**Kick-off: small two-legged robot with a protective shell**

University groups that train walking controllers lose most of their lab time to falls. Someone has to catch the robot, mend it and stand it up again. They want a small biped in a protective shell that keeps working through its falls. We will build five a year. It has no arms and carries no payload.

What they need:

- Six controlled axes in each leg, and a head that nods and tilts.
- Steps of at least 100 mm.
- It survives toppling from standing, in any direction, onto a hard floor. It then gets up without help.
- The controller notices when the shell is struck or touched.
- A stop control that a person can reach however the robot lies. It cuts the drives and leaves the computer logging.
- At most 4 kg, so that one person can lift it.
- It travels fully assembled and standing, in a case 420 × 420 × 600 mm inside.
- Ten minutes of walking on a charge, and a battery change without tools.
- The shell comes off with hand tools.

It must take what the groups already own:

- Three-cell lithium packs: 11.1 V, 850 mAh, 23 × 30 × 60 mm.
- Their single-board computer: 85 × 56 mm, holes on 58 × 49 mm, 5 V at up to 3 A.

It is used indoors, on dry, level floors, at 15 to 30 °C.

Materials and bought parts should stay under €9,000 a robot. There is no budget for tooling that five robots a year cannot pay back.

We have a general prototype workshop with machining, sheet metal, 3D printing, laser cutting, sewing and electronics assembly. Outside suppliers do moulding, casting, composites and finishing.

# The design

**What a 4 kg robot asks of its knees**

I size the legs at the mass limit, 4 kg or 39 N, although I expect about 2.9 kg. The hard moment is a deep crouch on one leg. With a 110 mm thigh almost level, the knee sees up to 39 × 0.11 = 4.3 N m.

The bus servo I want weighs 82 g. At 12 V it gives 4.1 N m at stall, 0.82 N m lasting and 276°/s without load. In an ordinary serial leg, a single knee servo would be past its stall torque. That leg would also carry three servos below the hip, at the knee and the ankle. A larger servo costs more and adds mass exactly there.

So each foot hangs on two parallel chains, 63.5 mm apart. Shared evenly, that crouch asks about 2.2 N m of each chain. Four servos at the hip swing and bend the two chains, a fifth rolls the inner chain, and only the sixth rides on the foot. No motor yaws the hip. If one chain leads by 10 mm, the foot turns by atan(10/63.5) = 9°. If one chain is shorter, the foot rolls.

**Driving a knee from the hip**

Each chain is a five-bar linkage. The thigh and shank are 110 mm each. A 47 mm crank pushes a 126.67 mm coupler, which turns a 50 mm lever that is one piece with the shank. The two servos lie one above the other in one housing, with one reversed, so the crank axis is 24 mm ahead of the hip axis and 28.5 mm above it.

At stall the coupler carries 4.1/0.047 = 87 N when it is square to the crank. At the top of the stroke they stand only about 29° apart, and the force rises to about 180 N. A wedge on the thigh stops the knee at 0° and 140°, which keeps lever and coupler out of line. At 140° the hip-to-ankle distance shrinks from 220 to 75 mm, so the legs fold toward the shell.

These joints see shocks, and a screw clamped through plastic would work loose. Crank pin, lever pin and knee therefore each run on two flanged ball bearings with a spacer and a shoulder screw. The screw ends in a metal bush bonded into the link, and clamps only inner rings and metal.

For hip roll, the inner housing sits on its servo's horn and the outer housing turns freely. A tie bar across the front carries a second bearing for both axes. Two 3 × 8 dowels set it in line with the roll bracket. With the body's weight 66 mm to one side of the standing leg, roll needs at most 39 × 0.066 = 2.6 N m, against 4.1 at stall.

The ankle servo gives 3.0 N m at stall and 0.6 lasting. With all the weight on the sole's toe edge, 50 mm ahead of the axis, it needs 39 × 0.05 = 2.0 N m. The 88 × 56 mm foot therefore suits the servo for moments, not for standing on tiptoe.

**A shell that gives**

A rigid shell of this shape has about 0.24 m² of surface. In 2 mm PETG that is 0.24 × 2 × 1.27 = 0.6 kg, and it needs a forming tool. I choose a lantern: eight sprung PETG ribs under ripstop nylon, spread by twelve hoops of straight carbon strips. It needs no tool, and the ribs bend to take up the fall.

The shell is tilted 15° with its front raised, which gives the feet room ahead. The price is that it hangs low behind. A forward fall lands on rib feet and toes, but a fall backward or aside can land on a single rear rib. The five front ribs are 8 mm deep. The three rear ones are 14 mm deep at the root, which triples the section modulus of the solid root (294 against 96 mm³). The outer two of these are screwed to the trunk itself, and the middle one is tied to it through its branch.

The five front branches end in loose tips between a central disk and its lid. Two microphones in the lid listen to those tips, so a touch on the front of the shell can be heard without wiring the fabric. The three rear ribs have no loose tips, so a contact microphone glued to the trunk listens to them. It has its own channel, so that the servos it hears don't drown the front tips. The head is a foam dome 192 mm across, turned from a billet and bonded to a light frame.

**Making five a year**

At this volume a mould never pays, and milling every link would eat into the €9,000. Most of the structure is printed, so a broken link can be reprinted. Printed leg parts are ABS, because their servos run above their lasting torque for moments and warm their seats. Trunk, neck and branches are PLA. Ribs are PETG, printed flat so that the beads follow the curve. Bearing and bush seats are reamed after printing.

I pay for milled aluminium only at the ankle: the forks, the idler plates and the idler blocks. The fork's sleeve is 18 mm across and has just 1.35 mm of wall round the bearing flange, too little for a print. Bushes, plugs and spacers are turned.

**Power, wires and the stop**

Two packs stand in open holders beside the neck, each with its own 15 A fuse and ideal diode. The drives take 6.5 A at lasting torque and the computer about 1.4 A, so 1.7 Ah lasts about 13 minutes. Each servo has its own lead and a 3 A fuse, against a draw of 2.3 A at most. The leads of the servos in the hip housings are tied to those housings. The ankle wires hang free with slack, and could snag. They still need a sleeve, clipped to thigh and shank.

Two latching stop buttons stand inside the top ring, one on the left branch and one on the right. A single one on the left would be out of reach with the robot on its left front, and legs that can't be stopped can trap fingers. Both face out through the gap between dome and shell. They are wired in series, so either one cuts the drives, and only the drives, through two MOSFETs. There are no brakes, so the robot sinks onto its shell when a button is pressed.

**Putting it together**

Bearings and bushes go into their seats first. Each inner housing is screwed to its roll horn before its own two servos go in, while each outer housing comes on with its servos fitted. The tie bar closes the front, and the links go onto the horns. The pelvis bridge joins the legs, and trunk, disk and boards follow. The skin is sewn on the bench with its ribs in place and lowered over the trunk. Ring and branches are set down on it, then packs, computer and head. For service, head and neck bracket come off by four screws. To free the skin, head, computer, pack holders and power switch come off first, then the disk's lid, the branches and the ring.

**Check against the brief**

- Axes: met, six driven in each leg and two in the neck.
- Step of 100 mm: to be tested. I estimate 70 mm back and 60 mm ahead inside the shell. The shell also limits how far a leg swings outward.
- Surviving falls: to be tested. I estimate up to 46 MPa in a rib, against PETG's yield of 50, which is a thin margin. The levers' mass will raise that stress, so the ribs must get deeper and be worked out again for the heavier robot, their screw holes and repeated falls. A fall backward must still land on the rear ribs, not on the levers.
- Getting up: to be tested after a forward fall, where I estimate 2.0 N m at each hip servo. Missed after a fall backward or aside: the robot rolls onto shoulder and dome and has to be picked up. Two driven levers, carried by the trunk and reaching out behind the shell to left and right, must roll it onto its front; their reach and torque have to be worked out, and they add mass and current.
- Noticing touch: to be tested. Both microphones in the lid share one channel, so they cannot tell the side, and only the front tips are loose. The contact microphone hears the three rear ribs through the trunk, and the servos with them. A light touch there has to be tested against the noise of the servos.
- Stop control: met. Either button cuts the drives and leaves the computer running. They stand atan(76/26) = 71° to the left and right of straight ahead, so 142° apart round the shell. With the robot lying on one of them, the other is on its upper side. Face down is the worst case: both are then 71° round from the floor side, and face out sideways. Each button needs fingers, since dome and shell keep a flat palm off it.
- Mass under 4 kg: to be weighed; the estimate is 2.9 kg without the levers.
- Travel case: met without the levers, which must fold to fit. It is about 375 mm wide, and 490 mm high on straight legs, or 505 mm with the head nodded fully down.
- Ten minutes: to be tested. Walking can exceed the servos' lasting torque, so the 13 minutes may shrink.
- Packs without tools: met, with straps and plugs, once the head is nodded down and rolled aside. The dome's rim then stands about 8 mm above the pack's top.
- Shell off with hand tools: met without the levers, though head, computer, pack holders and power switch have to come off before it. The levers must unscrew as well.
- Packs and computer: met. The holders leave 0.5 mm on each side of a pack, the posts stand on 58 × 49 mm, and the 5 V feed bears the full 3 A, which is its plug's rating.
- Rooms of 15 to 30 °C: not shown. PLA softens at about 60 °C, and both neck servos sit in it. Their seats have to be measured at 30 °C; if they come near 60 °C, neck disk and head frame must be ABS.
- Cost: not costed; the parts list must be priced against the €9,000 before release. Printing, the fabric shell and one small class of servo serve it.

Two limits remain for the controller. Deep crouches and one-legged stands must be short, because they exceed the servos' lasting torque. All fourteen servos stalled would draw 14 × 2.3 = 32 A, more than the two fuses' 30 A, so the controller must cap their total current.

**When it lies where it fell**

The model that follows doesn't yet have the levers. They hold up its release, because after a fall backward or aside someone still has to pick the robot up.

design.py (build123d, millimetres) builds the pieces and their assembly, and ends with product, the parts list, where each made piece names the folder of its shop programs. Its other words: bodies: what moves as one, the first standing still; joins: how the copies of a body hold; joints: a tree, each at 0 in the pose drawn; stops: copies that meet at the end of a range; loops: pins that close a linkage; cables: drawn only; order: each copy with the way it comes from, and how far; show: about six seconds of the product at work; yearly: how many are made in a year; spec: the ratings, loads, sizes and flows of such a product; drives: what moves each axis; balances: it walks, flies, swims or balances. Part 1 of 4:

FILE: design.py
"""Biped with a lantern cover: two six-axis hybrid legs, a two-axis neck and a foam head."""
import math
from collections import defaultdict
from functools import cache

from build123d import *


BODY_PITCH, BODY_ROLL, HIP_HEIGHT = 30.5, -7, 169
NECK_ROLL, NECK_PITCH = -4, 10
LEG_POSE = {  # hip roll, (hip pitch, knee) of the inner and of the outer chain, ankle pitch
    "right": (8, (9, 56), (8, 56), 59),
    "left": (1, (1, 58), (7, 56), 61),
}

# ---------------------------------------------------------------- leg linkage
THIGH, SHANK, CRANK, COUPLER, LEVER, LEVER_ANGLE = 110, 110, 47, 126.67, 50, 45
CHAIN_GAP, LEG_GAP, TOE_OUT, ANKLE_HEIGHT = 63.5, 132, 10, 30
KNEE_RANGE = (0, 140)  # between two hard stops, which keep lever and coupler out of line

# ---------------------------------------------------------------- bus servo, standard X430 case and horn
SERVO_L, SERVO_W, SERVO_T, SERVO_NOSE, SERVO_CORNER = 46.5, 28.5, 34, 11.25, 1.5
SERVO_TAIL, SERVO_HALF = SERVO_L - SERVO_NOSE, SERVO_W / 2
SIDE_HOLES, HOLE_ROWS, END_HOLES = (8, 32), (11, 23), (-8, 8)  # M2.5: along the case, behind its front, across its tail
CORNER_HOLES = [(x, y) for x in (-8, 32) for y in (-11, 11)]
HORN_D, HORN_T, HORN_SUNK, HORN_CIRCLE, PILOT_D, PILOT_H = 20.5, 2, 1.5, 16, 8, 2
SOCKET_X, SOCKET_Y, SOCKET = 24, 8.5, (12, 4, 6)  # JST EH, four pins
BASE_X, BASE_Z = SERVO_L - 2 * SERVO_NOSE, SERVO_W  # crank axis from hip axis: two stacked servos, one reversed

# ---------------------------------------------------------------- fastenings and pivots
FIT, WALL, LAND = 0.1, 3.4, 3.5  # gap at a servo's open seat, wall beside it, plastic under a screw head
POCKET_PLAY = 0.25  # on each side of a servo in a closed pocket, enough for the print's shrinkage
M2_HOLE, M2_BORE, M25_HOLE, M25_BORE, M3_HOLE, M3_BORE = 2.3, 4.2, 2.8, 5, 3.3, 6.2
INSERT_D, INSERT_L, LONG_INSERT_L, INSERT_DEPTH, TAPPING_PILOT = 4, 4, 5.7, 7.5, 1.7
BEARING, ANKLE_BEARING, IDLER_BEARING = (4, 9, 4, 10.3), (3, 10, 4, 11.5), (4, 16, 5, 18)  # F684ZZ, F623ZZ, F634ZZ: bore, outside, width, flange
KNEE_BEARING, YAW_BEARING = (4, 11, 4, 12.5), (4, 13, 5, 15)  # F694ZZ and F624ZZ, which bear 350 and 490 N at rest
KNEE_SPAN, YAW_SPAN = 17, 14  # over each pair: the servos' stall puts 250 N on a knee bearing and 360 N on a yaw bearing
PRESS, METAL_PRESS, LEAD_IN, POCKET_LEAD_IN = 0.02, 0.01, 0.3, 0.7  # a bearing's grip in ABS and in aluminium (N7); chamfers
SEAT_D, KNEE_SEAT_D = BEARING[1] - PRESS, KNEE_BEARING[1] - PRESS
YAW_SEAT_D, EAR_SEAT_D, IDLER_SEAT_D = (sizes[1] - METAL_PRESS for sizes in (YAW_BEARING, ANKLE_BEARING, IDLER_BEARING))
BEARING_W, FLANGE_T = BEARING[2], 1  # flanges and pin hold each bearing in; the grip only takes up play
PAIR_PLAY, YAW_PLAY = 0.4, 0.2  # under the flange at the pin's head, in a print and in the fork, so that the pin clamps only inner rings and spacer
FLANGE_RECESS, IDLER_RECESS, KNEE_RECESS, YAW_RECESS = (sizes[3] + 0.3 for sizes in (BEARING, IDLER_BEARING, KNEE_BEARING, YAW_BEARING))
PIN_D, SPACER_D, SPACER_BORE, WASHER_T, SPACER_L = 4, 6, 4.1, 1, 4
KNEE_SPACER_L = KNEE_SPAN - 2 * BEARING_W
KNEE_PIN, LONG_PIN, IDLER_PIN, SHORT_PIN = (25, 6), (20, 6), (8, 4), (6, 4)  # shoulder screws: shoulder, M3 thread
BUSH_D, BUSH_SEAT, BUSH_FLANGE_D, BUSH_FLANGE, BUSH_PILOT = 8.9, 9, 12, 2, 8.5  # every pin sits in metal, and its clamp passes through no plastic
ROLL_BUSH_L, ROLL_COLLAR, ROLL_PILOT, IDLER_PILOT = 5, 11.5, 2.3, 2.3

# ---------------------------------------------------------------- links; z runs outward from the chain's plane
SERVO_FACE = 9
HORN_FACE = SERVO_FACE + HORN_T
LINK_T, LINK_IN, LINK_W, HUB_R, EYE_R, LINK_EDGE = 12, HORN_FACE + WASHER_T, 15, 12.5, 9, 1
COUPLER_T, COUPLER_W, COUPLER_BOW, COUPLER_HOOK, COUPLER_EYE = 11, 11, 10, 14, 8
LEVER_W, SHANK_W, SHANK_T, SHANK_CORNER, SHANK_END = 14, 15, 14, 4, 72
EYE_BEVEL, CRANK_JOGGLE, JOGGLE_RELIEF, CRANK_WAIST = 2, (23.5, 41), 5, (32, 9)  # waist: where, and how wide
LINK_OUT, EYE_IN, EYE_OUT = LINK_IN + LINK_T, -SHANK_T / 2, LINK_T - SHANK_T / 2  # the crank's eye and the knee lever lie in the shank's plane
COUPLER_IN = EYE_IN - WASHER_T - COUPLER_T
KNEE_IN, BUSH_L = LINK_OUT - KNEE_SPAN, WASHER_T + COUPLER_T + BUSH_FLANGE
STOP_ANGLE, STOP_FROM, STOP_TO, STOP_LOW, STOP_PAD = 180 - KNEE_RANGE[1], 15, 30, -2, 23  # the thigh's wedge, from the knee, and the lever's pad
TUBE_D, TUBE_BORE, TUBE_L, TUBE_SEAT = 9.525, 7.5, 57, 9.8  # 3/8 inch carbon tube inside the shank
PLUG_D, PLUG_L, PLUG_COLLAR, PLUG_NOSE, PLUG_PILOT = 7.35, 16, 9.5, 1, 11.4
PLUG_STEPS = [(SPACER_D, PLUG_NOSE), (PLUG_COLLAR, PLUG_NOSE), (PLUG_D, PLUG_L)]  # nose, collar, spigot
ROLL_STEPS = [(SPACER_D, WASHER_T / 2), (ROLL_COLLAR, WASHER_T / 2), (BUSH_D, ROLL_BUSH_L)]

# ---------------------------------------------------------------- hip, in the leg's frame
HOUSING_REAR, HOUSING_BOSS, HOUSING_CORNER, TIE_T, TIE_W = -16.5, 41.5, 4.5, 7, 11
SPINE_W, SPINE_TOP, SPINE_DIP, SPINE_NOSE, TIE_GUSSET, TONGUE_T, TONGUE_W, TONGUE_END = 6, 4.5, -4, -15, 16, 6, 14, -49
HOUSING_ROOF, ROLL_HORN, ROLL_BOSS_D = -BASE_Z - SERVO_HALF - LAND, -19.5, 15
ANCHOR_X, ANCHOR_W, ANCHOR_H, ANCHOR_WALL, TIE_UP, CABLE_TIE = 8, 8, 8, 2.5, 3, (2.5, 1)  # on each housing, for the tie that grips its two leads
ROLL_FACE, ROLL_PAD_D = ROLL_HORN - HORN_T, HORN_CIRCLE + 8  # the pad on the roll horn keeps 2 d round each M2 screw
BRACKET_FRONT, BRACKET_REAR, BRACKET_ARM = HOUSING_REAR - WASHER_T, -52, 10
REAR_BOSS, REAR_BOSS_D = HOUSING_REAR - 1, 13  # on the outer housing; it keeps the rear pin's tip off the servo
REAR_BEARING = REAR_BOSS - WASHER_T
BRACKET_TOP, BRIDGE_T = SERVO_HALF + FIT + WALL, 6
BRIDGE_TOP, TIE_REAR, TIE_SCREW = BRACKET_TOP + BRIDGE_T, HOUSING_BOSS + WASHER_T, 30
TIE_SEAT = BRACKET_FRONT - INSERT_L + 0.5 + TIE_SCREW
DOWEL_D, DOWEL_L, DOWEL_SUNK, DOWEL_ROWS = 3, 8, 4.5, (-5.5, -12.5)  # two ISO 2338 pins set the tie bar's bearings in line with the bracket's; stout and short, so that drill and reamer reach their seats over the tongue
DOWEL_SEAT, DOWEL_HOLE, DOWEL_DEPTH = DOWEL_D - PRESS, DOWEL_D + 0.02, DOWEL_SUNK + 1  # tight in the tie bar, sliding in the bracket

# ---------------------------------------------------------------- ankle and foot
FORK_R, FORK_TOP, FORK_GAP, EAR_T, FORK_CROTCH, YOKE_TOP, YOKE_W = 9, 37.5, 16, 3.5, 12.5, 16, 11
FORK_FILLET, WINDOW_Y, WINDOW_TOP, FORK_PORT = 3.5, 3, 24, (17.5, 5)
YAW_TOP = SHANK - SHANK_END - WASHER_T
YAW_LOW = YAW_TOP - YAW_SPAN + FLANGE_T + YAW_PLAY
BLOCK_D, BLOCK_L, BLOCK_PAD, BLOCK_PAD_D, BLOCK_LUG, BLOCK_FLANGE, BLOCK_FILLET, BLOCK_HOLE = 15, 13, 0.5, 6.5, 8, 3, 2.5, 3.1
BLOCK_REACH = CHAIN_GAP / 2 - SERVO_T / 2 - HORN_T - BLOCK_FLANGE
IDLER_REACH = CHAIN_GAP / 2 - SERVO_T / 2 - IDLER_BEARING[2] - WASHER_T  # up to the washer on its bearing
PLATE_T, PLATE_CORNER, PLATE_WAIST, PLATE_LAND, PLATE_BORE = 4, 3, (11, 8, 2.5), 1.5, 4.8  # waist: where, radius, depth
CAP_X, CAP_D, CAP_H, CAP_WALL, CAP_RECESS, CAP_PLAY, CAP_SLOT = 23.5, 18, 5.7, 1.35, 20, 0.3, 114  # the slot in degrees
WIRE_WAY = (10.8, 23, 2)  # through the idler plate, over both of the servo's sockets: along, across, corner
SERVO_TILT, FOOT_L, FOOT_W, FOOT_AHEAD, FOOT_CORNER = 25, 88, 56, 7, 7
SOLE_T, FOOT_H, FOOT_FLOOR, FOOT_RIM, FOOT_EDGE, WEDGE_W = 1, 9.5, 3.5, 2.2, 1, 22
SOLE_HOLE, SOLE_HOLES = 7, [(-5, SERVO_T / 2 - row) for row in HOLE_ROWS]  # for the key of the servo's screws

# ---------------------------------------------------------------- trunk: x forward, z up from the hip axis
TRUNK_X, TRUNK_T, CHEEK_T, TRUNK_HALF, TRUNK_TOP = -21, 5, 3, 40, 167
TRUNK_BACK = TRUNK_X - TRUNK_T
TRUNK_CHEEK = [(TRUNK_BACK, BRIDGE_TOP), (-44, BRIDGE_TOP), (-44, 33), (-38, 33), (-38, 42), (-44, 42), (-44, 74), (-54, 78), (-56, 88), (-42, 98), (TRUNK_BACK, 107)]  # notched for the leg cables
TRUNK_SCREWS, TRUNK_LAND = [(y, z) for y in (-24, 24) for z in (29, 44)], 3.4
DISK_SCREWS = [(y, z) for y in (-11, 11) for z in (81, 96)]
HOLDER_SCREWS = [(22, 100), (32, 100)]
LUG_T, LUG_HALF, POST_D, POST_H, BOARD_T = 9, 29, 6, 3, 1.6
POWER_BOARD, POWER_HOLES, POWER_HOLE_D, POWER_Z, POWER_POST = (70, 48), (63, 41), 2.7, 49, 5
COMPUTER, COMPUTER_HOLES, COMPUTER_Z = (85, 56), [(x, y) for x in (-39, 19) for y in (-24.5, 24.5)], 138  # Raspberry Pi form
MODULE, MODULE_HOLES, MODULE_Y, MODULE_Z = (20, 18), [(-7.5, -6.5), (7.5, 6.5)], 25.5, 85  # sensor and converter
SWITCH_AT, NECK_WAY, NECK_WINDOW = (-44, 90), (15, 107.5), (18, 6)  # on the left cheek; a window on each side for the neck's and the packs' leads
PACK_SOCKETS, BUS_PITCH, BUS_ROWS = [(-22, -19.5), (22, -19.5)], 8, (16.5, 2.5)  # on the power board
FEED_SOCKET, SWITCH_SOCKET, STOP_SOCKET, SERIAL_SOCKET = (-31, -11), (31, -11), (31, -3.5), (-31.5, 10.3)
MODULE_SOCKET = (-3.5, 6.75, 5)
HEADER_X, HEADER_Y, HEADER_H, HEADER_PITCH = -10, 24.5, 8.5, 2.54  # the standard header of 2 x 20 pins
USB_PORT, USB_PLUG = (-1, 6.5), (10, 16, 8)  # the lower port of the middle stack, and the angled plug outside it
PACK, PACK_AT, PACK_PLAY, HOLDER_WALL, HOLDER_LOW, HOLDER_HIGH, STRAP_Z, STRAP_W = (23, 30, 60), (-7, 41, 137), 0.5, 2, 10, 47, 148, 10
PACK_PLUG, PACK_PLUG_AT, SLEEVE_H, SLEEVE_WALL = (5.2, 10.2, 24), (11.4, 43, 131), 8, 1.6  # an XT30 pair in front of each pack

# ---------------------------------------------------------------- neck and head
NECK_FACE, NECK_Z, NOD_AHEAD, NOD_UP, NECK_EYE = 27, 137, 14, 35, 10.25
CRADLE_FRONT, CRADLE_HALF, CRADLE_REAR = NECK_FACE + FIT + 2.4, SERVO_HALF + FIT + WALL, 8
NECK_PLATE, NECK_EAR, EAR_PLAY, EAR_SCREWS = 6, 5, 0.2, (0, 180, 225, 315)
NECK_DECK, DECK_T = NECK_EYE + 5.5, 7  # between the bracket's ears
HEAD_CENTRE, DOME_R, DOME_WALL = (-38, -28), 96, 15
DOME_CEILING = 80  # the hollow ends in a small flat
ARCH_W, ARCH_T, ARCH_FOOT, ARCH_HALF, ARCH_STRUT = 18, 4, 38, 69, 45
BROW_ANGLE, BROW_H, SEAT_T, NAPE_W = 84, 12, 3, 12  # the dome's seats at the front and the back
TAB_ANGLES, TAB_W, TAB_T, TAB_REACH = (-80, 80, 180), 9, 1.5, 93  # under the dome's rim

# ---------------------------------------------------------------- cover: r out from its axis, z up from the top ring
RING_AT, COVER_TILT, GORES = (18, 91), 15, 8
RING_R, RING_D, RING_GAP = 88, 4, 4
SEAM = [(93, -6), (135, -28), (169, -63), (186, -108), (177, -157), (156, -203)]
CLOTH_T, HOOPS, HOOP_W, HOOP_T, TAPE_W = 0.5, 12, 6, 0.8, 16
LINING_SHORT, HOOP_SHORT, STITCH_W = 6, 8, 2  # how far both end from each seam; where the lining lies on the gore
CHANNEL_W, CHANNEL_R, SAG, SAG_R, TOP_HEM, FOOT_HEM = 8, 2, 3, 8, 14, 32
RIB_W, RIB_D, RIB_FLANGE, RIB_WEB, RIB_TOP, RIB_FOOT_D, RIB_TIP, RIB_TIP_W = 9, 8, 2, 2, -8, 4, 5, 5
TENON_R, TENON_TOP, TENON_LOW, RIB_SCREWS = (66, 89), -RING_D / 2, RIB_TOP - RIB_D, (72, 81)
REAR_RIB_D, REAR_RIB_TAPER = 14, 0.5  # the three rear ribs' depth at the root, and the share of their length over which it tapers to that of the others
TENON_STEP, REAR_TENON_LOW = sum(RIB_SCREWS) / 2, RIB_TOP - REAR_RIB_D  # their tenons step down between the two screws
POCKET_L, POCKET_FLAP, PATCH_W, FOLD_R = 16, 8, 10, 0.75
BLADE_W, BLADE_T, BLADE_TIP, HUMP_R, HUMP_W, RING_PLAY = 28, 3, 138, 5, 24, 0.25
SNAP_BARB, FINGER_R, FINGER_T, FINGER_ANGLES = 0.7, 83.6, 1.6, (6, 8.5)
SOCKET_R, SOCKET_WALL, RIB_PLAY = (TENON_R[0], 84.5), 3, 0.2
SOCKET_HALF, SOCKET_FLOOR = RIB_W / 2 + SOCKET_WALL, TENON_LOW + 0.5
TIP_R, TIP_T, TIP_POST, TIP_PLAY, ARM_LOW, ARM_HIGH = 6, 10, 5, 0.4, -3.5, 5.8
FRONT_TIP, REAR_TIP, REAR_SCREWS, REAR_END, REAR_T, REAR_HALF, POST_R = (32, 0), (44, 10), (47.5, 60), 64.5, 11, 9, (72.5, 91)  # a tip's r and z
REAR_LUG_HALF, REAR_LUG_WIDE = 14, 11  # the trunk's lug under the rear branch: its half width, and how far from the plate it keeps it
WING, WING_T = [(-30, 37), (-63, 37), (-65, 55), (-55, 65), (-30, 40)], 18  # the trunk's seat under each side rib
RIBS, HOOP_LETTERS = [k * 360 // GORES - 135 for k in range(GORES)], "ABCDEFGHIJKL"
FRONT_BRANCHES, SIDE_BRANCHES = RIBS[1:6], (RIBS[0], RIBS[6])
REAR_RIBS = (*SIDE_BRANCHES, 180)
STOP_BRANCH, STOP_AT, STOP_TILT, STOP_TOE, STOP_POD, STOP_PANEL = 90, (76, -26, 12), 65, 10, 33, 6
STOP_DEEP, STOP_WELL, STOP_WEB, STOP_FOOT = 16, 27, (5, 22), (6, 7, 9)  # the well takes a socket for the nut; where the web meets the arm; the foot's width, front and back
STOP_THREAD, STOP_BODY, STOP_CAP, STOP_HIGH = 16, 14, 24, 15
DISK_R, DISK_T, DISK_BOSS, LID_T, LID_FRONT, LID_REAR, LID_GRIP = 45, 7, (35, 18, 7), 16, 19, -22, 9
LID_SCREWS, LID_SCREW_R = [45 * k - 112.5 for k in range(6)], 39
LID_HOLE, LID_BORE = 3.6, 6.5  # ISO 273 coarse and DIN 974, so that all six screws find their inserts in two prints
MIC_D, MIC_H, MIC_R, MIC_BOARD = 6, 2.7, 27, (26, 18)
MIC_TERMINAL, MIC_TERMINAL_PITCH, MIC_SOCKET = (2.5, 0), 2.54, (-9, 0)
CONTACT_D, CONTACT_H, CONTACT_Z, CONTACT_TERMINAL = 10, 0.4, 114, (-9, -6)  # on the trunk's front, between the neck's windows
RED_PLUG_AT, RED_PLUG_L = (-83, -72, 50), 20

BUS_D, PACK_D, FEED_D, SIGNAL_D, MIC_WIRE_D, AUDIO_D, USB_D = 1.5, 2.4, 1.8, 1.2, 0.8, 1.5, 3  # flat cables by their thickness

SIDES = {"right": -1, "left": 1}
CUT = Mode.SUBTRACT
HALF_GORE = math.radians(180 / GORES)


# ================================================================ shared features
def block(x, y, z, mode=Mode.ADD):
    """A box between the given pairs of limits."""
    with Locations((min(x), min(y), min(z))):
        Box(abs(x[1] - x[0]), abs(y[1] - y[0]), abs(z[1] - z[0]), align=Align.MIN, mode=mode)


def rod(at, along, d, length, mode=Mode.ADD):
    with Locations(Plane(at, z_dir=along)):
        Cylinder(d / 2, length, align=(Align.CENTER, Align.CENTER, Align.MIN), mode=mode)


def bore(at, along, d, depth):
    rod(at, along, d, depth, CUT)


def screw_hole(seat, along, hole, head, sunk, depth=LAND + 1):
    """A clearance hole from a screw head's seat, and the counterbore behind it."""
    bore(seat, along, hole, depth)
    bore(seat, -Vector(along), head, sunk)


def outline(plane, points, radius=0):
    with BuildSketch(plane) as s:
        Polygon(*points, align=None)
        if radius:
            fillet(s.vertices(), radius)
    return s.sketch


def side_plane(y):
    """The plane at y on which sketches have x forward and z up; it extrudes toward -y."""
    return Plane.XZ.offset(-y)


def polar(r, degrees):
    return r * math.cos(math.radians(degrees)), r * math.sin(math.radians(degrees))


def horn_holes(turn=45):
    return [polar(HORN_CIRCLE / 2, turn + 90 * k) for k in range(4)]


def led_bore(at, along, d, depth):
    """A bore with a lead-in chamfer at its mouth."""
    bore(at, along, d, depth)
    with Locations(Plane(at, z_dir=along)):
        Cone(d / 2 + LEAD_IN, d / 2 - LEAD_IN, 2 * LEAD_IN, align=(Align.CENTER, Align.CENTER, Align.MIN), mode=CUT)


def pocket_mouth(at, inward, x_dir, length, width):
    """The lead-in chamfer of a rectangular pocket."""
    with BuildSketch(Plane(at, x_dir, inward)) as s:
        Rectangle(length + 2 * POCKET_LEAD_IN, width + 2 * POCKET_LEAD_IN)
    extrude(s.sketch, 2 * POCKET_LEAD_IN, taper=45, mode=CUT)


def bearing_seat(at, along, depth, d=SEAT_D, recess=FLANGE_RECESS, sunk=FLANGE_T):
    """A reamed bore behind a recess for the flange."""
    bore(at, along, recess, sunk)
    led_bore(Vector(at) + Vector(along) * sunk, along, d, depth - sunk)


def bearing_seats(x, y, z0, z1, d=SEAT_D, recess=FLANGE_RECESS):
    bearing_seat((x, y, z0), (0, 0, 1), z1 - z0, d, recess)
    bearing_seat((x, y, z1), (0, 0, -1), BEARING_W, d, recess, FLANGE_T + PAIR_PLAY)


def mirrored(part, plane=Plane.YZ):
    with BuildPart() as p:
        mirror(part, plane)
    return p.part


# ================================================================ frames
def point(frame, *p):
    return (frame * Pos(*p)).position


def way(frame, *p):
    return (point(frame, *p) - frame.position).normalized()


def facing(at, normal, x=None):
    return Location(Plane(at, x_dir=x, z_dir=normal))


BODY = Pos(0, 0, HIP_HEIGHT) * Rot(BODY_ROLL, 0, 0) * Rot(0, BODY_PITCH, 0)
ON_RING = Pos(RING_AT[0], 0, RING_AT[1]) * Rot(0, -COVER_TILT, 0)
COVER = BODY * ON_RING
NECK = BODY * Pos(NECK_FACE + HORN_T, 0, NECK_Z) * Rot(NECK_ROLL, 0, 0)
HEAD = NECK * Pos(NOD_AHEAD, 0, NOD_UP) * Rot(0, -NECK_PITCH, 0)
ON_DOME = Pos(HEAD_CENTRE[0], 0, HEAD_CENTRE[1]) * Rot(0, -COVER_TILT, 0)
LEVER_PIN = LEVER * math.sin(math.radians(LEVER_ANGLE)), LEVER * math.cos(math.radians(LEVER_ANGLE))


def leg_frame(side):
    return Pos(0, side * LEG_GAP / 2, 0) * Rot(0, 0, side * TOE_OUT)


def chain_frames(side, out, roll, hip, knee):
    """One five-bar. Each link's frame has z along its pivots, outward, and y down the link."""
    housing = BODY * leg_frame(side) * Pos(0, out * CHAIN_GAP / 2, 0) * Rot(roll, 0, 0)
    thigh = housing * Rot(0, -hip, 0)
    shank = thigh * Pos(0, 0, -THIGH) * Rot(0, knee, 0)
    hub, pin, left = point(housing, BASE_X, 0, BASE_Z), point(shank, LEVER_PIN[0], 0, LEVER_PIN[1]), way(housing, 0, 1, 0)
    span, along = (pin - hub).length, (pin - hub).normalized()
    foot = (CRANK**2 - COUPLER**2 + span**2) / (2 * span)
    elbow = hub + along * foot + along.cross(left) * math.sqrt(CRANK**2 - foot**2)
    link = lambda a, b: facing(a, left * out, (b - a).cross(left * out))
    ankle = point(shank, 0, 0, -SHANK)
    return {"housing": link(housing.position, point(housing, 0, 0, -1)), "thigh": link(thigh.position, shank.position), "shank": link(shank.position, ankle),
            "crank": link(hub, elbow), "coupler": link(elbow, pin), "ankle": ankle, "out": out}


def leg_frames(side, roll, inner_pose, outer_pose, ankle_pitch):
    """Both chains and the foot. The free hip roll settles where the two ankles are one chain gap apart."""
    inner = chain_frames(side, -side, roll, *inner_pose)
    near, far = roll - 12 * side, roll + 25 * side
    for _ in range(40):
        middle = (near + far) / 2
        outer = chain_frames(side, side, middle, *outer_pose)
        near, far = (middle, far) if (outer["ankle"] - inner["ankle"]).length < CHAIN_GAP else (near, middle)
    left = (outer["ankle"] - inner["ankle"]).normalized() * side
    for chain in (inner, outer):
        up, inward = way(chain["shank"], 0, -1, 0), left * -chain["out"]
        across = inward.cross(up).normalized()
        chain["fork"], chain["block"] = facing(chain["ankle"], up, across), facing(chain["ankle"], across.cross(inward), across)
    up = way(inner["block"], 0, 0, 1)
    return inner, outer, facing((inner["ankle"] + outer["ankle"]) / 2, up, left.cross(up)) * Rot(0, -ankle_pitch, 0)


# ================================================================ bought units
def servo_threads():
    """The case's M2.5 holes: where each starts, its way in, its depth."""
    return ([((x, s * SERVO_HALF, -z), (0, -s, 0), 4) for x in SIDE_HOLES for z in HOLE_ROWS for s in (-1, 1)]
            + [((SERVO_TAIL, y, -z), (-1, 0, 0), 4) for y in END_HOLES for z in HOLE_ROWS]
            + [((x, y, -SERVO_T), (0, 0, 1), 5.5) for x, y in CORNER_HOLES])


def make_servo_case(idler=False):
    with BuildPart() as p:
        with BuildSketch() as s:
            with Locations((SERVO_L / 2 - SERVO_NOSE, 0)):
                Rectangle(SERVO_L, SERVO_W)
            chamfer(s.vertices(), SERVO_CORNER)
        extrude(amount=-SERVO_T)
        bore((0, 0, 0), (0, 0, -1), HORN_D + 0.5, HORN_SUNK + 0.5)
        bore((0, 0, 0), (0, 0, -1), PILOT_D, SERVO_T if idler else 8)
        bore((0, 0, -SERVO_T), (0, 0, 1), *((HORN_D + 0.5, HORN_SUNK + 0.5) if idler else (8.6, 3.5)))
        for at, along, depth in servo_threads():
            bore(at, along, 2.5, depth)
        with Locations(*[(SOCKET_X, s * SOCKET_Y, -SERVO_T + SOCKET[2] / 2) for s in (-1, 1)]):
            Box(*SOCKET, mode=CUT)
    return p.part


def make_servo_horn(idler=False):
    with BuildPart() as p:
        rod((0, 0, 0), (0, 0, -1), PILOT_D - 0.1, SERVO_T if idler else 8)
        for face, out in [(HORN_T, 1), (-SERVO_T - HORN_T, -1)][:1 + idler]:
            rod((0, 0, face), (0, 0, -out), HORN_D, HORN_T + HORN_SUNK)
            for x, y in horn_holes(0) + horn_holes():
                bore((x, y, face), (0, 0, -out), 2, HORN_T + HORN_SUNK)
        rod((0, 0, HORN_T), (0, 0, 1), PILOT_D, PILOT_H)
    return p.part


def make_bearing_ring(sizes, outer):
    """A flanged ball bearing, its flange's face at z = 0. The shields belong to the outer ring."""
    hole, d, width, flange = sizes
    race = hole + 1.8
    with BuildPart() as p:
        rod((0, 0, 0), (0, 0, -1), d if outer else race, width)
        if outer:
            chamfer(p.edges().group_by(Axis.Z)[0], 0.15)
            rod((0, 0, 0), (0, 0, -1), flange, FLANGE_T)
            bore((0, 0, 0), (0, 0, -1), d - 1, 0.3)
            bore((0, 0, -width), (0, 0, 1), d - 1, 0.3)
        bore((0, 0, 0), (0, 0, -1), race + 0.06 if outer else hole, width)
    return p.part


def hex_socket(top, flats, depth):
    with BuildSketch(Plane.XY.offset(top)) as s:
        RegularPolygon(flats / 2, 6, major_radius=False)
    extrude(s.sketch, -depth, mode=CUT)


def make_cap_screw(d, length):
    head, flats = {2: (3.8, 1.5), 2.5: (4.5, 2), 3: (5.5, 2.5)}[d]
    with BuildPart() as p:
        rod((0, 0, 0), (0, 0, 1), head, d)
        rod((0, 0, 0), (0, 0, -1), d, length)
        hex_socket(d, flats, 0.55 * d)
    return p.part


def make_shoulder_screw(shoulder, thread):
    with BuildPart() as p:
        rod((0, 0, 0), (0, 0, 1), 7, 3)
        rod((0, 0, 0), (0, 0, -1), PIN_D - 0.02, shoulder)
        rod((0, 0, -shoulder), (0, 0, -1), 3, thread)
        hex_socket(3, 2.5, 1.8)
    return p.part


def make_tapping_screw(length):
    with BuildPart() as p:
        rod((0, 0, 0), (0, 0, 1), 4.2, 1.8)
        rod((0, 0, 0), (0, 0, -1), 2.2, length)
        with Locations((0, 0, 1.8)):
            Box(2.4, 0.5, 1.8, mode=CUT)
            Box(0.5, 2.4, 1.8, mode=CUT)
    return p.part


def make_dowel():
    with BuildPart() as p:
        rod((0, 0, 0), (0, 0, 1), DOWEL_D, DOWEL_L)
        chamfer(p.edges().filter_by(GeomType.CIRCLE), DOWEL_D / 10)
    return p.part


def make_lock_nut():
    with BuildPart() as p:
        with BuildSketch():
            RegularPolygon(5.5 / 2, 6, major_radius=False)
        extrude(amount=2.4)
        rod((0, 0, 2.4), (0, 0, 1), 5.2, 1.6)
        bore((0, 0, 0), (0, 0, 1), 3, 4)
    return p.part


def make_sleeve(d, hole, length):
    """Insert, washer, spacer or tube, from z = 0 down."""
    with BuildPart() as p:
        rod((0, 0, 0), (0, 0, -1), d, length)
        bore((0, 0, 0), (0, 0, -1), hole, length)
    return p.part


def make_pack():
    with BuildPart() as p:
        Box(*PACK)
        fillet(p.edges().filter_by(Axis.Z), 4)
    return p.part


def make_band(length, depth, width, thickness):
    """A strap or tie, drawn tight round this rectangle."""
    with BuildPart() as p:
        with BuildSketch():
            RectangleRounded(length + 2 * thickness, depth + 2 * thickness, thickness)
            Rectangle(length, depth, mode=CUT)
        extrude(amount=width / 2, both=True)
    return p.part


def make_strap():
    return make_band(PACK[0] + PACK_PLAY + HOLDER_WALL, PACK[1] + PACK_PLAY + HOLDER_WALL, STRAP_W, 1)


def make_cable_tie():
    return make_band(ANCHOR_W, ANCHOR_WALL + BUS_D, *CABLE_TIE)


def make_pack_plug():
    """XT30 socket and plug, mated; two cut corners key them."""
    with BuildPart() as p:
        Box(*PACK_PLUG, align=(Align.CENTER, Align.CENTER, Align.MIN))
        chamfer(p.edges().filter_by(Axis.Z).group_by(Axis.Y)[0], 1.4)
    return p.part


def make_usb_plug():
    """An angled USB-A plug; its shell, behind x = 0, is in the port."""
    out, wide, high = USB_PLUG
    with BuildPart() as p:
        block((0, out), (-wide / 2, wide / 2), (-high / 2, high / 2))
        fillet(p.edges().filter_by(Axis.Z).group_by(Axis.X)[-1], 3)
        block((-9, 0), (-6, 6), (-2.25, 2.25))
    return p.part


def make_computer():
    length, width = COMPUTER
    with BuildPart() as p:
        with BuildSketch():
            RectangleRounded(length, width, 3)
            with Locations(*COMPUTER_HOLES):
                Circle(1.35, mode=CUT)
        extrude(amount=BOARD_T)
        for y, wide, deep, high in ((-19, 13, 17, 16), (USB_PORT[0], 13, 17, 16), (17.7, 16, 21, 13.5)):  # two USB stacks, Ethernet
            block((length / 2 + 2 - deep, length / 2 + 2), (y - wide / 2, y + wide / 2), (BOARD_T, BOARD_T + high))
            block((length / 2 - 7, length / 2 + 2), (y - wide / 2 + 0.5, y + wide / 2 - 0.5), (USB_PORT[1] - 2.25, BOARD_T + high - 1), CUT)
        block((HEADER_X - 25.5, HEADER_X + 25.5), (HEADER_Y - 2.5, HEADER_Y + 2.5), (BOARD_T, BOARD_T + HEADER_H))  # pin header
        block((-21, -6), (-3, 12), (BOARD_T, BOARD_T + 6))  # processor with its heat sink
        block((-2, 8), (-3, 12), (BOARD_T, BOARD_T + 1))  # memory
        for x in (-31, -16.5, -3):  # power and video sockets
            block((x - 4, x + 4), (-width / 2 - 1, -width / 2 + 6.5), (BOARD_T, BOARD_T + 3.2))
    return p.part


def make_module(chip, high):
    """A small bought board with one large part and a four-pin socket."""
    with BuildPart() as p:
        with BuildSketch():
            RectangleRounded(*MODULE, 1)
            with Locations(*MODULE_HOLES):
                Circle(1.2, mode=CUT)
        extrude(amount=BOARD_T)
        block((-chip / 2, chip / 2), (-chip / 2, chip / 2), (BOARD_T, BOARD_T + high))
        x, y, high = MODULE_SOCKET
        block((x - 5.5, x + 5.5), (y - 1.75, y + 1.75), (BOARD_T, BOARD_T + high))
    return p.part


def make_microphone():
    with BuildPart() as p:
        rod((0, 0, 0), (0, 0, 1), MIC_D, MIC_H)
        with Locations((0, -1.2, MIC_H), (0, 1.2, MIC_H)):
            Box(2.6, 1, 0.4)
    return p.part


def make_contact_microphone():
    """A piezo disc, which hears what it is glued to."""
    with BuildPart() as p:
        rod((0, 0, 0), (0, 0, 1), CONTACT_D, CONTACT_H / 2)
        rod((0, 0, CONTACT_H / 2), (0, 0, 1), CONTACT_D - 3, CONTACT_H / 2)
    return p.part


def make_sound_card():
    with BuildPart() as p:
        Box(34, 20, 10, align=(Align.CENTER, Align.CENTER, Align.MIN))
        fillet(p.edges().filter_by(Axis.X), 2)
        for y in (-5, 5):
            bore((17, y, 5), (-1, 0, 0), 3.6, 14)
    return p.part


def make_switch():
    with BuildPart() as p:
        block((-6.5, 6.5), (-4, 4), (-13, -3))
        block((-5, 5), (-0.4, 0.4), (-16, -13))
        rod((0, 0, -3), (0, 0, 1), 6, 8)
        rod((0, 0, 5), (0, 0, 1), 3, 7)
    return p.part


def make_switch_nut():
    with BuildPart() as p:
        with BuildSketch():
            RegularPolygon(4, 6, major_radius=False)
            Circle(3, mode=CUT)
        extrude(amount=2)
    return p.part


def make_stop_button():
    """A latching mushroom button for the standard 16 mm panel hole; the panel's face is z = 0."""
    with BuildPart() as p:
        rod((0, 0, STOP_HIGH - 7), (0, 0, 1), STOP_CAP, 7)
        fillet(p.edges().group_by(Axis.Z)[-1], 4)
        rod((0, 0, 0), (0, 0, 1), STOP_THREAD + 2, STOP_HIGH - 7)
        rod((0, 0, 0), (0, 0, -1), STOP_THREAD, STOP_BODY - 4)
        block((-4, 4), (-5, 5), (-STOP_BODY, 0))
    return p.part


def make_stop_nut():
    with BuildPart() as p:
        with BuildSketch():
            RegularPolygon(19 / 2, 6, major_radius=False)
            Circle(STOP_THREAD / 2, mode=CUT)
        extrude(amount=3)
    return p.part


def make_red_plug():
    with BuildPart() as p:
        Box(RED_PLUG_L, 6, 3.5)
        chamfer(p.edges().filter_by(Axis.X), 0.6)
        block((-1, RED_PLUG_L / 2), (-3.7, 3.7), (-2.4, 2.4))
    return p.part


def make_bus_plug():
    """JST EHR-4, flush in its socket; the two ribs key it."""
    length, width, depth = SOCKET
    with BuildPart() as p:
        block((-length / 2, length / 2), (-width / 2, width / 2), (-depth, 0))
        block((-length / 2 + 1, length / 2 - 1), (width / 2 - 0.6, width / 2), (-depth, 0), CUT)
        chamfer(p.edges().group_by(Axis.Z)[0].filter_by(Axis.Y), 0.3)
    return p.part


# ================================================================ leg
def make_housing(driven):
    """Holds the hip pitch servo and, reversed above it, the crank servo. x forward, y down, z outward."""
    front, top, bottom, back = SERVO_TAIL + POCKET_PLAY, -BASE_Z - SERVO_HALF - POCKET_PLAY, SERVO_HALF + POCKET_PLAY, SERVO_FACE - SERVO_T
    roof = HOUSING_ROOF
    with BuildPart() as p:
        block((HOUSING_REAR, SERVO_TAIL + LAND), (roof, SERVO_HALF + LAND), (back, HORN_FACE))
        chamfer(p.edges().filter_by(Axis.Z).group_by(Axis.X)[0], HOUSING_CORNER)
        chamfer(p.edges().filter_by(Axis.Z).group_by(Axis.X)[-1], 2.5)
        block((HOUSING_REAR, front + WALL), (bottom, bottom + WALL), (back, back + 2.5), CUT)  # clears the spine as it rolls
        block((-SERVO_NOSE - POCKET_PLAY, front), (top, bottom), (back, SERVO_FACE), CUT)
        pocket_mouth((BASE_X / 2, -BASE_Z / 2, back), (0, 0, 1), (1, 0, 0), SERVO_L + 2 * POCKET_PLAY, bottom - top)
        block((front, front + WALL), (top + 3, -SERVO_HALF - 3), (back, SERVO_FACE - 7), CUT)  # window on the crank servo
        for x, y in ((0, 0), (BASE_X, -BASE_Z)):
            bore((x, y, SERVO_FACE), (0, 0, 1), HORN_D + 1.5, HORN_T)
        for x in SIDE_HOLES:
            for row in HOLE_ROWS:
                bore((x, bottom, SERVO_FACE - row), (0, 1, 0), M25_HOLE, WALL)
                bore((BASE_X - x, top, SERVO_FACE - row), (0, -1, 0), M25_HOLE, WALL)
        anchor = [(roof, back), (roof - ANCHOR_H, back), (roof - ANCHOR_H, back + ANCHOR_WALL), (roof, back + ANCHOR_WALL + ANCHOR_H + 2)]
        extrude(outline(Plane.YZ.offset(ANCHOR_X), anchor), ANCHOR_W / 2, both=True)
        block((ANCHOR_X - ANCHOR_W, ANCHOR_X + ANCHOR_W), (roof - TIE_UP - 1.5, roof - TIE_UP + 1.5), (back + ANCHOR_WALL, back + ANCHOR_WALL + 1.5), CUT)
        rod((front, 0, 0), (1, 0, 0), ROLL_BOSS_D, HOUSING_BOSS - front)
        led_bore((HOUSING_BOSS, 0, 0), (-1, 0, 0), BUSH_SEAT, HOUSING_BOSS - front)
        if driven:
            rod((HOUSING_REAR, 0, 0), (-1, 0, 0), ROLL_PAD_D, HOUSING_REAR - ROLL_HORN)
            block((ROLL_HORN, HOUSING_REAR), (-ROLL_PAD_D, ROLL_PAD_D), (HORN_FACE, ROLL_PAD_D), CUT)  # flush with the outer face
            led_bore((ROLL_HORN, 0, 0), (1, 0, 0), PILOT_D + 0.3, PILOT_H + 0.2)
            for y, z in horn_holes():  # the counterbores run on through the front wall, for the driver
                screw_hole((ROLL_HORN + LAND, y, z), (-1, 0, 0), M2_HOLE, M2_BORE, 60)
        else:
            rod((HOUSING_REAR, 0, 0), (-1, 0, 0), REAR_BOSS_D, HOUSING_REAR - REAR_BOSS)
            led_bore((REAR_BOSS, 0, 0), (1, 0, 0), BUSH_SEAT, ROLL_BUSH_L + 2)
    return p.part


def arm_face(length):
    """Thigh or crank seen along its pivots: hub, bar and eye."""
    with BuildSketch() as s:
        Circle(HUB_R)
        Rectangle(LINK_W, length, align=(Align.CENTER, Align.MIN))
        with Locations((0, length)):
            Circle(EYE_R)
        fillet([v for v in s.vertices() if abs(abs(v.X) - LINK_W / 2) < 0.01], 12)
    return s.sketch


def arm_hub():
    """The pad that lies on the horn, with its pilot bore and four screws."""
    rod((0, 0, HORN_FACE), (0, 0, 1), HORN_D, WASHER_T)
    led_bore((0, 0, HORN_FACE), (0, 0, 1), PILOT_D + 0.3, PILOT_H + 0.2)
    for x, y in horn_holes():
        screw_hole((x, y, HORN_FACE + LAND), (0, 0, -1), M2_HOLE, M2_BORE, LINK_T)


def make_thigh():
    """The wedge above its knee stands between lever and shank, and is the stop of both."""
    slope, foot = math.tan(math.radians(STOP_ANGLE)), SHANK_W / 2 / math.cos(math.radians(STOP_ANGLE))
    wedge = [(STOP_FROM * slope - foot, THIGH - STOP_FROM), (LINK_W / 2, THIGH - (LINK_W / 2 + foot) / slope), (LINK_W / 2, THIGH - STOP_TO)]
    with BuildPart() as p:
        extrude(Pos(0, 0, LINK_IN) * arm_face(THIGH), LINK_T)
        chamfer(p.edges().group_by(Axis.Z)[-1], LINK_EDGE)
        arm_hub()
        rod((0, THIGH, KNEE_IN), (0, 0, 1), 2 * EYE_R, LINK_IN - KNEE_IN)
        extrude(outline(Plane.XY.offset(STOP_LOW), wedge + [(-x, y) for x, y in reversed(wedge)]), LINK_IN - STOP_LOW, dir=(0, 0, 1))
        bearing_seats(0, THIGH, KNEE_IN, LINK_OUT, KNEE_SEAT_D, KNEE_RECESS)
    return p.part


def make_crank():
    """Joggled round the housing, so that its eye lies inboard and rises clear of the cover's shoulder."""
    (start, stop), reach = CRANK_JOGGLE, CRANK + EYE_R
    side = [(-HUB_R, LINK_IN), (start, LINK_IN), (start, 0), (start + 2 * JOGGLE_RELIEF, EYE_IN), (reach, EYE_IN), (reach, EYE_OUT - EYE_BEVEL), (reach - EYE_BEVEL, EYE_OUT),
            (stop, EYE_OUT), (stop - JOGGLE_RELIEF, LINK_IN + 2), (start, LINK_OUT), (-HUB_R, LINK_OUT)]
    with BuildPart() as p:
        extrude(Pos(0, 0, EYE_IN) * arm_face(CRANK), LINK_OUT - EYE_IN)
        extrude(outline(Plane.YZ, side), HUB_R, both=True, mode=Mode.INTERSECT)
        for k in (-1, 1):  # the waist passes the tie bar at the bottom of the swing
            bore((k * (CRANK_WAIST[1] / 2 + EYE_R), CRANK_WAIST[0], SERVO_FACE), (0, 0, -1), 2 * EYE_R, SERVO_FACE - EYE_IN)
        arm_hub()
        bearing_seats(0, CRANK, EYE_IN, EYE_OUT)
    return p.part


def make_coupler():
    """Bowed forward round the housing and the tie bar. It holds the bushes of both its pins; turned end for end, it fits the other hand."""
    with BuildPart() as p:
        with BuildSketch(Plane.XY.offset(COUPLER_IN)):
            with BuildLine():
                FilletPolyline((0, 0), (COUPLER_BOW, COUPLER_HOOK), (COUPLER_BOW, COUPLER - COUPLER_HOOK), (0, COUPLER), radius=16)
                offset(amount=COUPLER_W / 2)
            make_face()
            with Locations((0, 0), (0, COUPLER)):
                Circle(COUPLER_EYE)
        extrude(amount=COUPLER_T)
        chamfer(p.edges().group_by(Axis.Z)[0] + p.edges().group_by(Axis.Z)[-1], LINK_EDGE)
        for y in (0, COUPLER):
            led_bore((0, y, COUPLER_IN), (0, 0, 1), BUSH_SEAT, COUPLER_T)
    return p.part

def make_shank():
    """Knee boss, lever and shank in one piece, bored for its carbon core."""
    pin, pad = (LEVER_PIN[0], -LEVER_PIN[1]), Rot(0, 0, STOP_ANGLE - KNEE_RANGE[0] - 90)
    with BuildPart() as p:
        with BuildSketch(Plane.XY.offset(EYE_IN)):
            with Locations(Rot(0, 0, LEVER_ANGLE - 90)):
                Rectangle(LEVER, LEVER_W, align=(Align.MIN, Align.CENTER))
            with Locations((0, 0), pin):
                Circle(EYE_R)
            Polygon((0, 0), (pin[0] * 0.65, pin[1] * 0.5), (SHANK_W / 2, 16), (0, 16), align=None)  # web to the shank
            Polygon((0, 0), *[tuple(point(pad, x, -SHANK_W / 2, 0))[:2] for x in (0, STOP_PAD)], pin, align=None)  # meets the thigh's wedge
        extrude(amount=LINK_T)
        chamfer(p.edges().group_by(Axis.Z)[-1], LINK_EDGE)
        rod((0, 0, EYE_IN), (0, 0, 1), 2 * EYE_R, KNEE_IN - EYE_IN)
        with BuildSketch(side_plane(SHANK_END)):
            RectangleRounded(SHANK_W, SHANK_T, SHANK_CORNER)
        extrude(amount=SHANK_END)
        led_bore((0, SHANK_END, 0), (0, -1, 0), TUBE_SEAT, TUBE_L + WASHER_T)
        bore((0, 0, KNEE_IN), (0, 0, -1), 2 * EYE_R + 2, WASHER_T)
        bore((0, 0, EYE_IN), (0, 0, 1), BUSH_FLANGE_D + 0.5, BUSH_FLANGE)
        led_bore((0, 0, EYE_IN + BUSH_FLANGE), (0, 0, 1), BUSH_SEAT, SHANK_T)
        bearing_seats(*pin, EYE_IN, EYE_OUT)
    return p.part


def make_pin_seat(steps, pilot, nose_first=False):
    """Turned in steps of (diameter, length) from its nose, at z = 0, which bears on an inner ring. A reamed pilot takes the pin's shoulder, and an M3 thread its end."""
    length = sum(long for _, long in steps)
    with BuildPart() as p:
        for k, (d, long) in enumerate(steps):
            rod((0, 0, -sum(before for _, before in steps[:k])), (0, 0, -1), d, long)
        chamfer(p.edges().filter_by(GeomType.CIRCLE).group_by(Axis.Z)[-2 if nose_first else 0].sort_by(SortBy.RADIUS)[-1], LEAD_IN)
        bore((0, 0, 0), (0, 0, -1), PIN_D, pilot)
        bore((0, 0, 0), (0, 0, -1), 3, length)
    return p.part


def make_tube_plug():
    """Glued into the shank's core; takes the yaw screw"""
    return make_pin_seat(PLUG_STEPS, PLUG_PILOT)


def make_pin_bush():
    """Goes right through a knee or a coupler's eye, whose far side its flange holds"""
    return make_pin_seat([(SPACER_D, WASHER_T), (BUSH_D, COUPLER_T), (BUSH_FLANGE_D, BUSH_FLANGE)], BUSH_PILOT, nose_first=True)


def make_roll_bush():
    """In a hip housing's wall, on its roll axis"""
    return make_pin_seat(ROLL_STEPS, ROLL_PILOT)


def fork_side():
    """The fork seen along its roll axis, with +x toward the servo: ear, neck and the window under the top ring."""
    r, f = FORK_R, FORK_FILLET
    notch, relief = Vector(-r, math.sqrt((r + f)**2 - r**2)), Vector(WINDOW_Y + f, math.sqrt((r + f)**2 - (WINDOW_Y + f)**2))
    with BuildSketch() as s:
        with BuildLine():
            a, b = notch * r / (r + f), relief * r / (r + f)
            ThreePointArc(a, (0, -r), b)
            RadiusArc(b, (WINDOW_Y, relief.Y), f)
            Line((WINDOW_Y, relief.Y), (WINDOW_Y, WINDOW_TOP - f))
            RadiusArc((WINDOW_Y, WINDOW_TOP - f), (WINDOW_Y + f, WINDOW_TOP), f)
            Polyline((WINDOW_Y + f, WINDOW_TOP), (r, WINDOW_TOP), (r, FORK_TOP), (-r, FORK_TOP), (-r, notch.Y + f))
            ThreePointArc((-r, notch.Y + f), notch + Vector(f, 0), a)
        make_face()
    return s.sketch, notch.Y


def make_fork():
    """x along the roll axis, y toward the servo, z up the shank."""
    side, neck = fork_side()
    half = FORK_GAP / 2 + EAR_T
    with BuildPart() as p:
        block((-half, half), (-FORK_R, FORK_R), (-FORK_R, neck))
        extrude(Pos(0, 0, neck) * yoke_face(), YOKE_TOP - neck)
        rod((0, 0, YOKE_TOP), (0, 0, 1), 2 * FORK_R, FORK_TOP - YOKE_TOP)
        extrude(Plane.YZ * side, half, both=True, mode=Mode.INTERSECT)
        block((-FORK_GAP / 2, FORK_GAP / 2), (-FORK_R, FORK_R), (-FORK_R, FORK_CROTCH), CUT)
        bore((-half, 0, 0), (1, 0, 0), EAR_SEAT_D, 2 * half)
        bore((0, 0, 0), (0, 0, 1), YAW_RECESS, YAW_LOW)
        led_bore((0, 0, YAW_LOW), (0, 0, 1), YAW_SEAT_D, YAW_SPAN)
        bore((0, 0, YAW_TOP), (0, 0, 1), YAW_RECESS, FORK_TOP - YAW_TOP)
        bearing_seat((0, 0, YAW_TOP), (0, 0, -1), BEARING_W, YAW_SEAT_D, YAW_RECESS)
        bore((0, 0, FORK_PORT[0]), (0, -1, 0), FORK_PORT[1], FORK_R)
    return p.part


def yoke_face():
    """The fork's shoulders seen from above: tangents from the ears to the sleeve."""
    x, y = FORK_GAP / 2 + EAR_T, YOKE_W / 2
    tx, ty = polar(FORK_R, math.degrees(math.atan2(y, x) + math.acos(FORK_R / math.hypot(x, y))))
    with BuildSketch() as s:
        with BuildLine():
            for k in (1, -1):
                Polyline((k * tx, -k * ty), (k * x, -k * y), (k * x, k * y), (k * tx, k * ty))
                RadiusArc((k * tx, k * ty), (-k * tx, k * ty), -FORK_R)
        make_face()
    return s.sketch


def block_barrel():
    """What both cross blocks share: the pads for the inner rings, and the hole for the roll screw."""
    rod((-BLOCK_L / 2 - BLOCK_PAD, 0, 0), (1, 0, 0), BLOCK_PAD_D, BLOCK_L + 2 * BLOCK_PAD)
    bore((-BLOCK_L, 0, 0), (1, 0, 0), BLOCK_HOLE, 2 * BLOCK_L)


def make_drive_block():
    """The inner cross block, screwed to the ankle servo's horn."""
    face = BLOCK_REACH + BLOCK_FLANGE
    with BuildPart() as p:
        rod((-BLOCK_L / 2, 0, 0), (1, 0, 0), BLOCK_D, BLOCK_L)
        block((-BLOCK_L / 2, BLOCK_L / 2), (0, BLOCK_REACH), (-5, 5))
        rod((0, BLOCK_REACH, 0), (0, 1, 0), HORN_D, BLOCK_FLANGE)
        led_bore((0, face, 0), (0, -1, 0), PILOT_D + 0.3, PILOT_H + 0.2)
        for x, z in drive_holes():
            screw_hole((x, BLOCK_REACH, z), (0, 1, 0), M2_HOLE, M2_BORE, 2 * BLOCK_D)
        block_barrel()
    return p.part


def drive_holes():
    return [polar(HORN_CIRCLE / 2, a) for a in (67.5, 112.5, 247.5, 292.5)]


def idler_block_side():
    with BuildSketch() as s:
        Circle(BLOCK_D / 2)
        Rectangle(IDLER_REACH, BLOCK_LUG, align=(Align.MIN, Align.CENTER))
        fillet([v for v in s.vertices() if v.X < IDLER_REACH - 1 and abs(abs(v.Y) - BLOCK_LUG / 2) < 0.01], BLOCK_FILLET)
    return s.sketch


def make_idler_block():
    """The outer cross block, which turns freely in the idler plate."""
    with BuildPart() as p:
        extrude(Plane.YZ * idler_block_side(), BLOCK_L / 2, both=True)
        block_barrel()
        bore((0, 0, 0), (0, 1, 0), 3, IDLER_REACH)
        bore((0, IDLER_REACH, 0), (0, -1, 0), PIN_D, IDLER_PILOT)
    return p.part


def idler_plate_outline():
    x, r, depth = PLATE_WAIST
    with BuildSketch() as s:
        with Locations((SERVO_L / 2 - SERVO_NOSE, 0)):
            RectangleRounded(SERVO_L, SERVO_W, PLATE_CORNER)
        with Locations(*[(x, k * (SERVO_HALF + r - depth)) for k in (-1, 1)]):
            Circle(r, mode=CUT)
    return s.sketch


def wire_way():
    with BuildSketch() as s:
        with Locations((CAP_X, 0)):
            RectangleRounded(*WIRE_WAY)
    return s.sketch


def make_idler_plate():
    """On the ankle servo's back, at z = 0. The servo shuts in the flanges of bearing and cap."""
    with BuildPart() as p:
        extrude(idler_plate_outline(), PLATE_T)
        bearing_seat((0, 0, 0), (0, 0, 1), PLATE_T, IDLER_SEAT_D, IDLER_RECESS)
        bore((CAP_X, 0, 0), (0, 0, 1), CAP_D, PLATE_T)
        bore((CAP_X, 0, 0), (0, 0, 1), CAP_RECESS, FLANGE_T)
        extrude(wire_way(), PLATE_T, mode=CUT)
        for x, y in CORNER_HOLES:
            screw_hole((x, y, PLATE_LAND), (0, 0, -1), M25_HOLE, PLATE_BORE, PLATE_T)
    return p.part


def make_cable_cap():
    """Covers the ankle servo's sockets. It is open over the one in use, whose wires rise through the plate; its slot also passes their plug."""
    top = PLATE_T + CAP_H
    with BuildPart() as p:
        rod((0, 0, 0), (0, 0, 1), CAP_D - CAP_PLAY, top)
        chamfer(p.edges().group_by(Axis.Z)[-1], 0.5)
        rod((0, 0, 0), (0, 0, 1), CAP_RECESS - 0.6, FLANGE_T)
        bore((0, 0, 0), (0, 0, 1), CAP_D - CAP_PLAY - 2 * CAP_WALL, top - CAP_WALL)
        extrude(outline(Plane.XY.offset(PLATE_T), [(0, 0), polar(CAP_D, 90 - CAP_SLOT / 2), polar(CAP_D, 90 + CAP_SLOT / 2)]), CAP_H - CAP_WALL, mode=CUT)
        block((-WIRE_WAY[0] / 2, WIRE_WAY[0] / 2), (0, CAP_D), (0, PLATE_T), CUT)
    return p.part


def foot_outline(inset):
    with BuildSketch() as s:
        with Locations((FOOT_AHEAD, 0)):
            Rectangle(FOOT_L - 2 * inset, FOOT_W - 2 * inset)
        chamfer(s.vertices(), FOOT_CORNER - inset * 0.6)
        fillet(s.vertices(), 4)
    return s.sketch


def make_foot():
    """A tray with a raised rim, and the wedge and toe lug that carry the tilted servo. The ankle axis is the origin."""
    under = SOLE_T - ANKLE_HEIGHT
    floor, tilted = under + FOOT_FLOOR, Rot(0, SERVO_TILT, 0)
    on = lambda s, t: tuple(point(tilted, s, 0, t))[::2]
    with BuildPart() as p:
        extrude(Pos(0, 0, under) * foot_outline(0), FOOT_H)
        chamfer(p.edges().group_by(Axis.Z)[0], FOOT_EDGE)
        extrude(Pos(0, 0, floor) * foot_outline(FOOT_RIM), FOOT_H, mode=CUT)
        extrude(outline(side_plane(WEDGE_W / 2), [(-22, floor), (on(29, -SERVO_HALF)[0], floor), on(28, -SERVO_HALF), on(-5, -SERVO_HALF), (-14, -14)]), WEDGE_W)
        tail = SERVO_TAIL + FIT
        extrude(outline(side_plane(WEDGE_W / 2), [on(tail, -13), (on(tail + WALL, 0)[0], floor - 1), on(tail + WALL, 0), on(tail + WALL, 12), on(tail, 12)]), WEDGE_W)
        for x in ((FOOT_AHEAD - FOOT_L / 2 + 1, -16), (on(tail, -13)[0] + 1, FOOT_AHEAD + FOOT_L / 2 - 1)):  # a keel to the heel and one to the toe
            block(x, (-FOOT_RIM / 2, FOOT_RIM / 2), (floor, under + FOOT_H))
        pocket = [on(20, -SERVO_HALF), on(tail - SERVO_CORNER, -SERVO_HALF), on(tail, SERVO_CORNER - SERVO_HALF), on(tail, 0), on(20, 0)]
        extrude(outline(side_plane(SERVO_T / 2 + PLATE_T + 0.5), pocket), SERVO_T + 2 * PLATE_T + 1, mode=CUT)
        for row in HOLE_ROWS:
            screw_hole(point(tilted, SIDE_HOLES[0], SERVO_T / 2 - row, -SERVO_HALF - LAND), way(tilted, 0, 0, 1), M25_HOLE, M25_BORE, 14)
            bore(point(tilted, SERVO_TAIL, SERVO_T / 2 - row, END_HOLES[1]), way(tilted, 1, 0, 0), M25_HOLE, LAND)
    return p.part


def make_sole():
    with BuildPart() as p:
        extrude(foot_outline(FOOT_EDGE), SOLE_T)
        for x, y in SOLE_HOLES:
            bore((x, y, 0), (0, 0, 1), SOLE_HOLE, SOLE_T)
    return p.part


def make_roll_bracket():
    """Sleeve for the roll servo, and an arm to the free roll bearing. y runs outward"""
    inner, outer, top, wall = -CHAIN_GAP / 2 - SERVO_NOSE - POCKET_PLAY, -CHAIN_GAP / 2 + SERVO_TAIL + POCKET_PLAY, BRACKET_TOP, LAND - POCKET_PLAY
    with BuildPart() as p:
        block((BRACKET_REAR, BRACKET_FRONT), (inner - wall, outer + wall), (-top, top))
        with BuildSketch(Plane.YZ.offset(BRACKET_FRONT)):
            Polygon((outer, -top), (CHAIN_GAP / 2, -EYE_R), (CHAIN_GAP / 2, EYE_R), (outer, top), align=None)
            with Locations((CHAIN_GAP / 2, 0)):
                Circle(EYE_R + 1)
        extrude(amount=-BRACKET_ARM)
        extrude(outline(Plane.XY, [(BRACKET_FRONT, outer), (BRACKET_FRONT - BRACKET_ARM, CHAIN_GAP / 2 - EYE_R), (BRACKET_REAR + 4, outer + wall)]), 3, both=True)
        block((BRACKET_REAR, ROLL_FACE), (inner, outer), (wall - top, top - wall), CUT)
        bore((BRACKET_FRONT, -CHAIN_GAP / 2, 0), (-1, 0, 0), ROLL_PAD_D + 1.5, 5)
        pocket_mouth((BRACKET_REAR, (inner + outer) / 2, 0), (1, 0, 0), (0, 1, 0), outer - inner, SERVO_W + 2 * POCKET_PLAY)
        bore((BRACKET_FRONT, CHAIN_GAP / 2, 0), (-1, 0, 0), REAR_BOSS_D + 1, BRACKET_FRONT - REAR_BEARING)
        bearing_seat((REAR_BEARING, CHAIN_GAP / 2, 0), (-1, 0, 0), BRACKET_ARM)
        led_bore((BRACKET_FRONT, 0, 0), (-1, 0, 0), INSERT_D, INSERT_L)
        for z in bracket_dowels():
            led_bore((BRACKET_FRONT, 0, z), (-1, 0, 0), DOWEL_HOLE, BRACKET_FRONT - ROLL_FACE)
        for x, y in roll_screws():
            bore((x, y, -top), (0, 0, 1), M25_HOLE, 2 * top)
    return p.part


def bracket_dowels():
    """The bracket is turned over for the other leg, so it has a pair of dowel holes on each side of its insert."""
    return [k * z for z in DOWEL_ROWS for k in (-1, 1)]


def roll_screws():
    return [(ROLL_FACE - row, along - CHAIN_GAP / 2) for row in HOLE_ROWS for along in SIDE_HOLES]
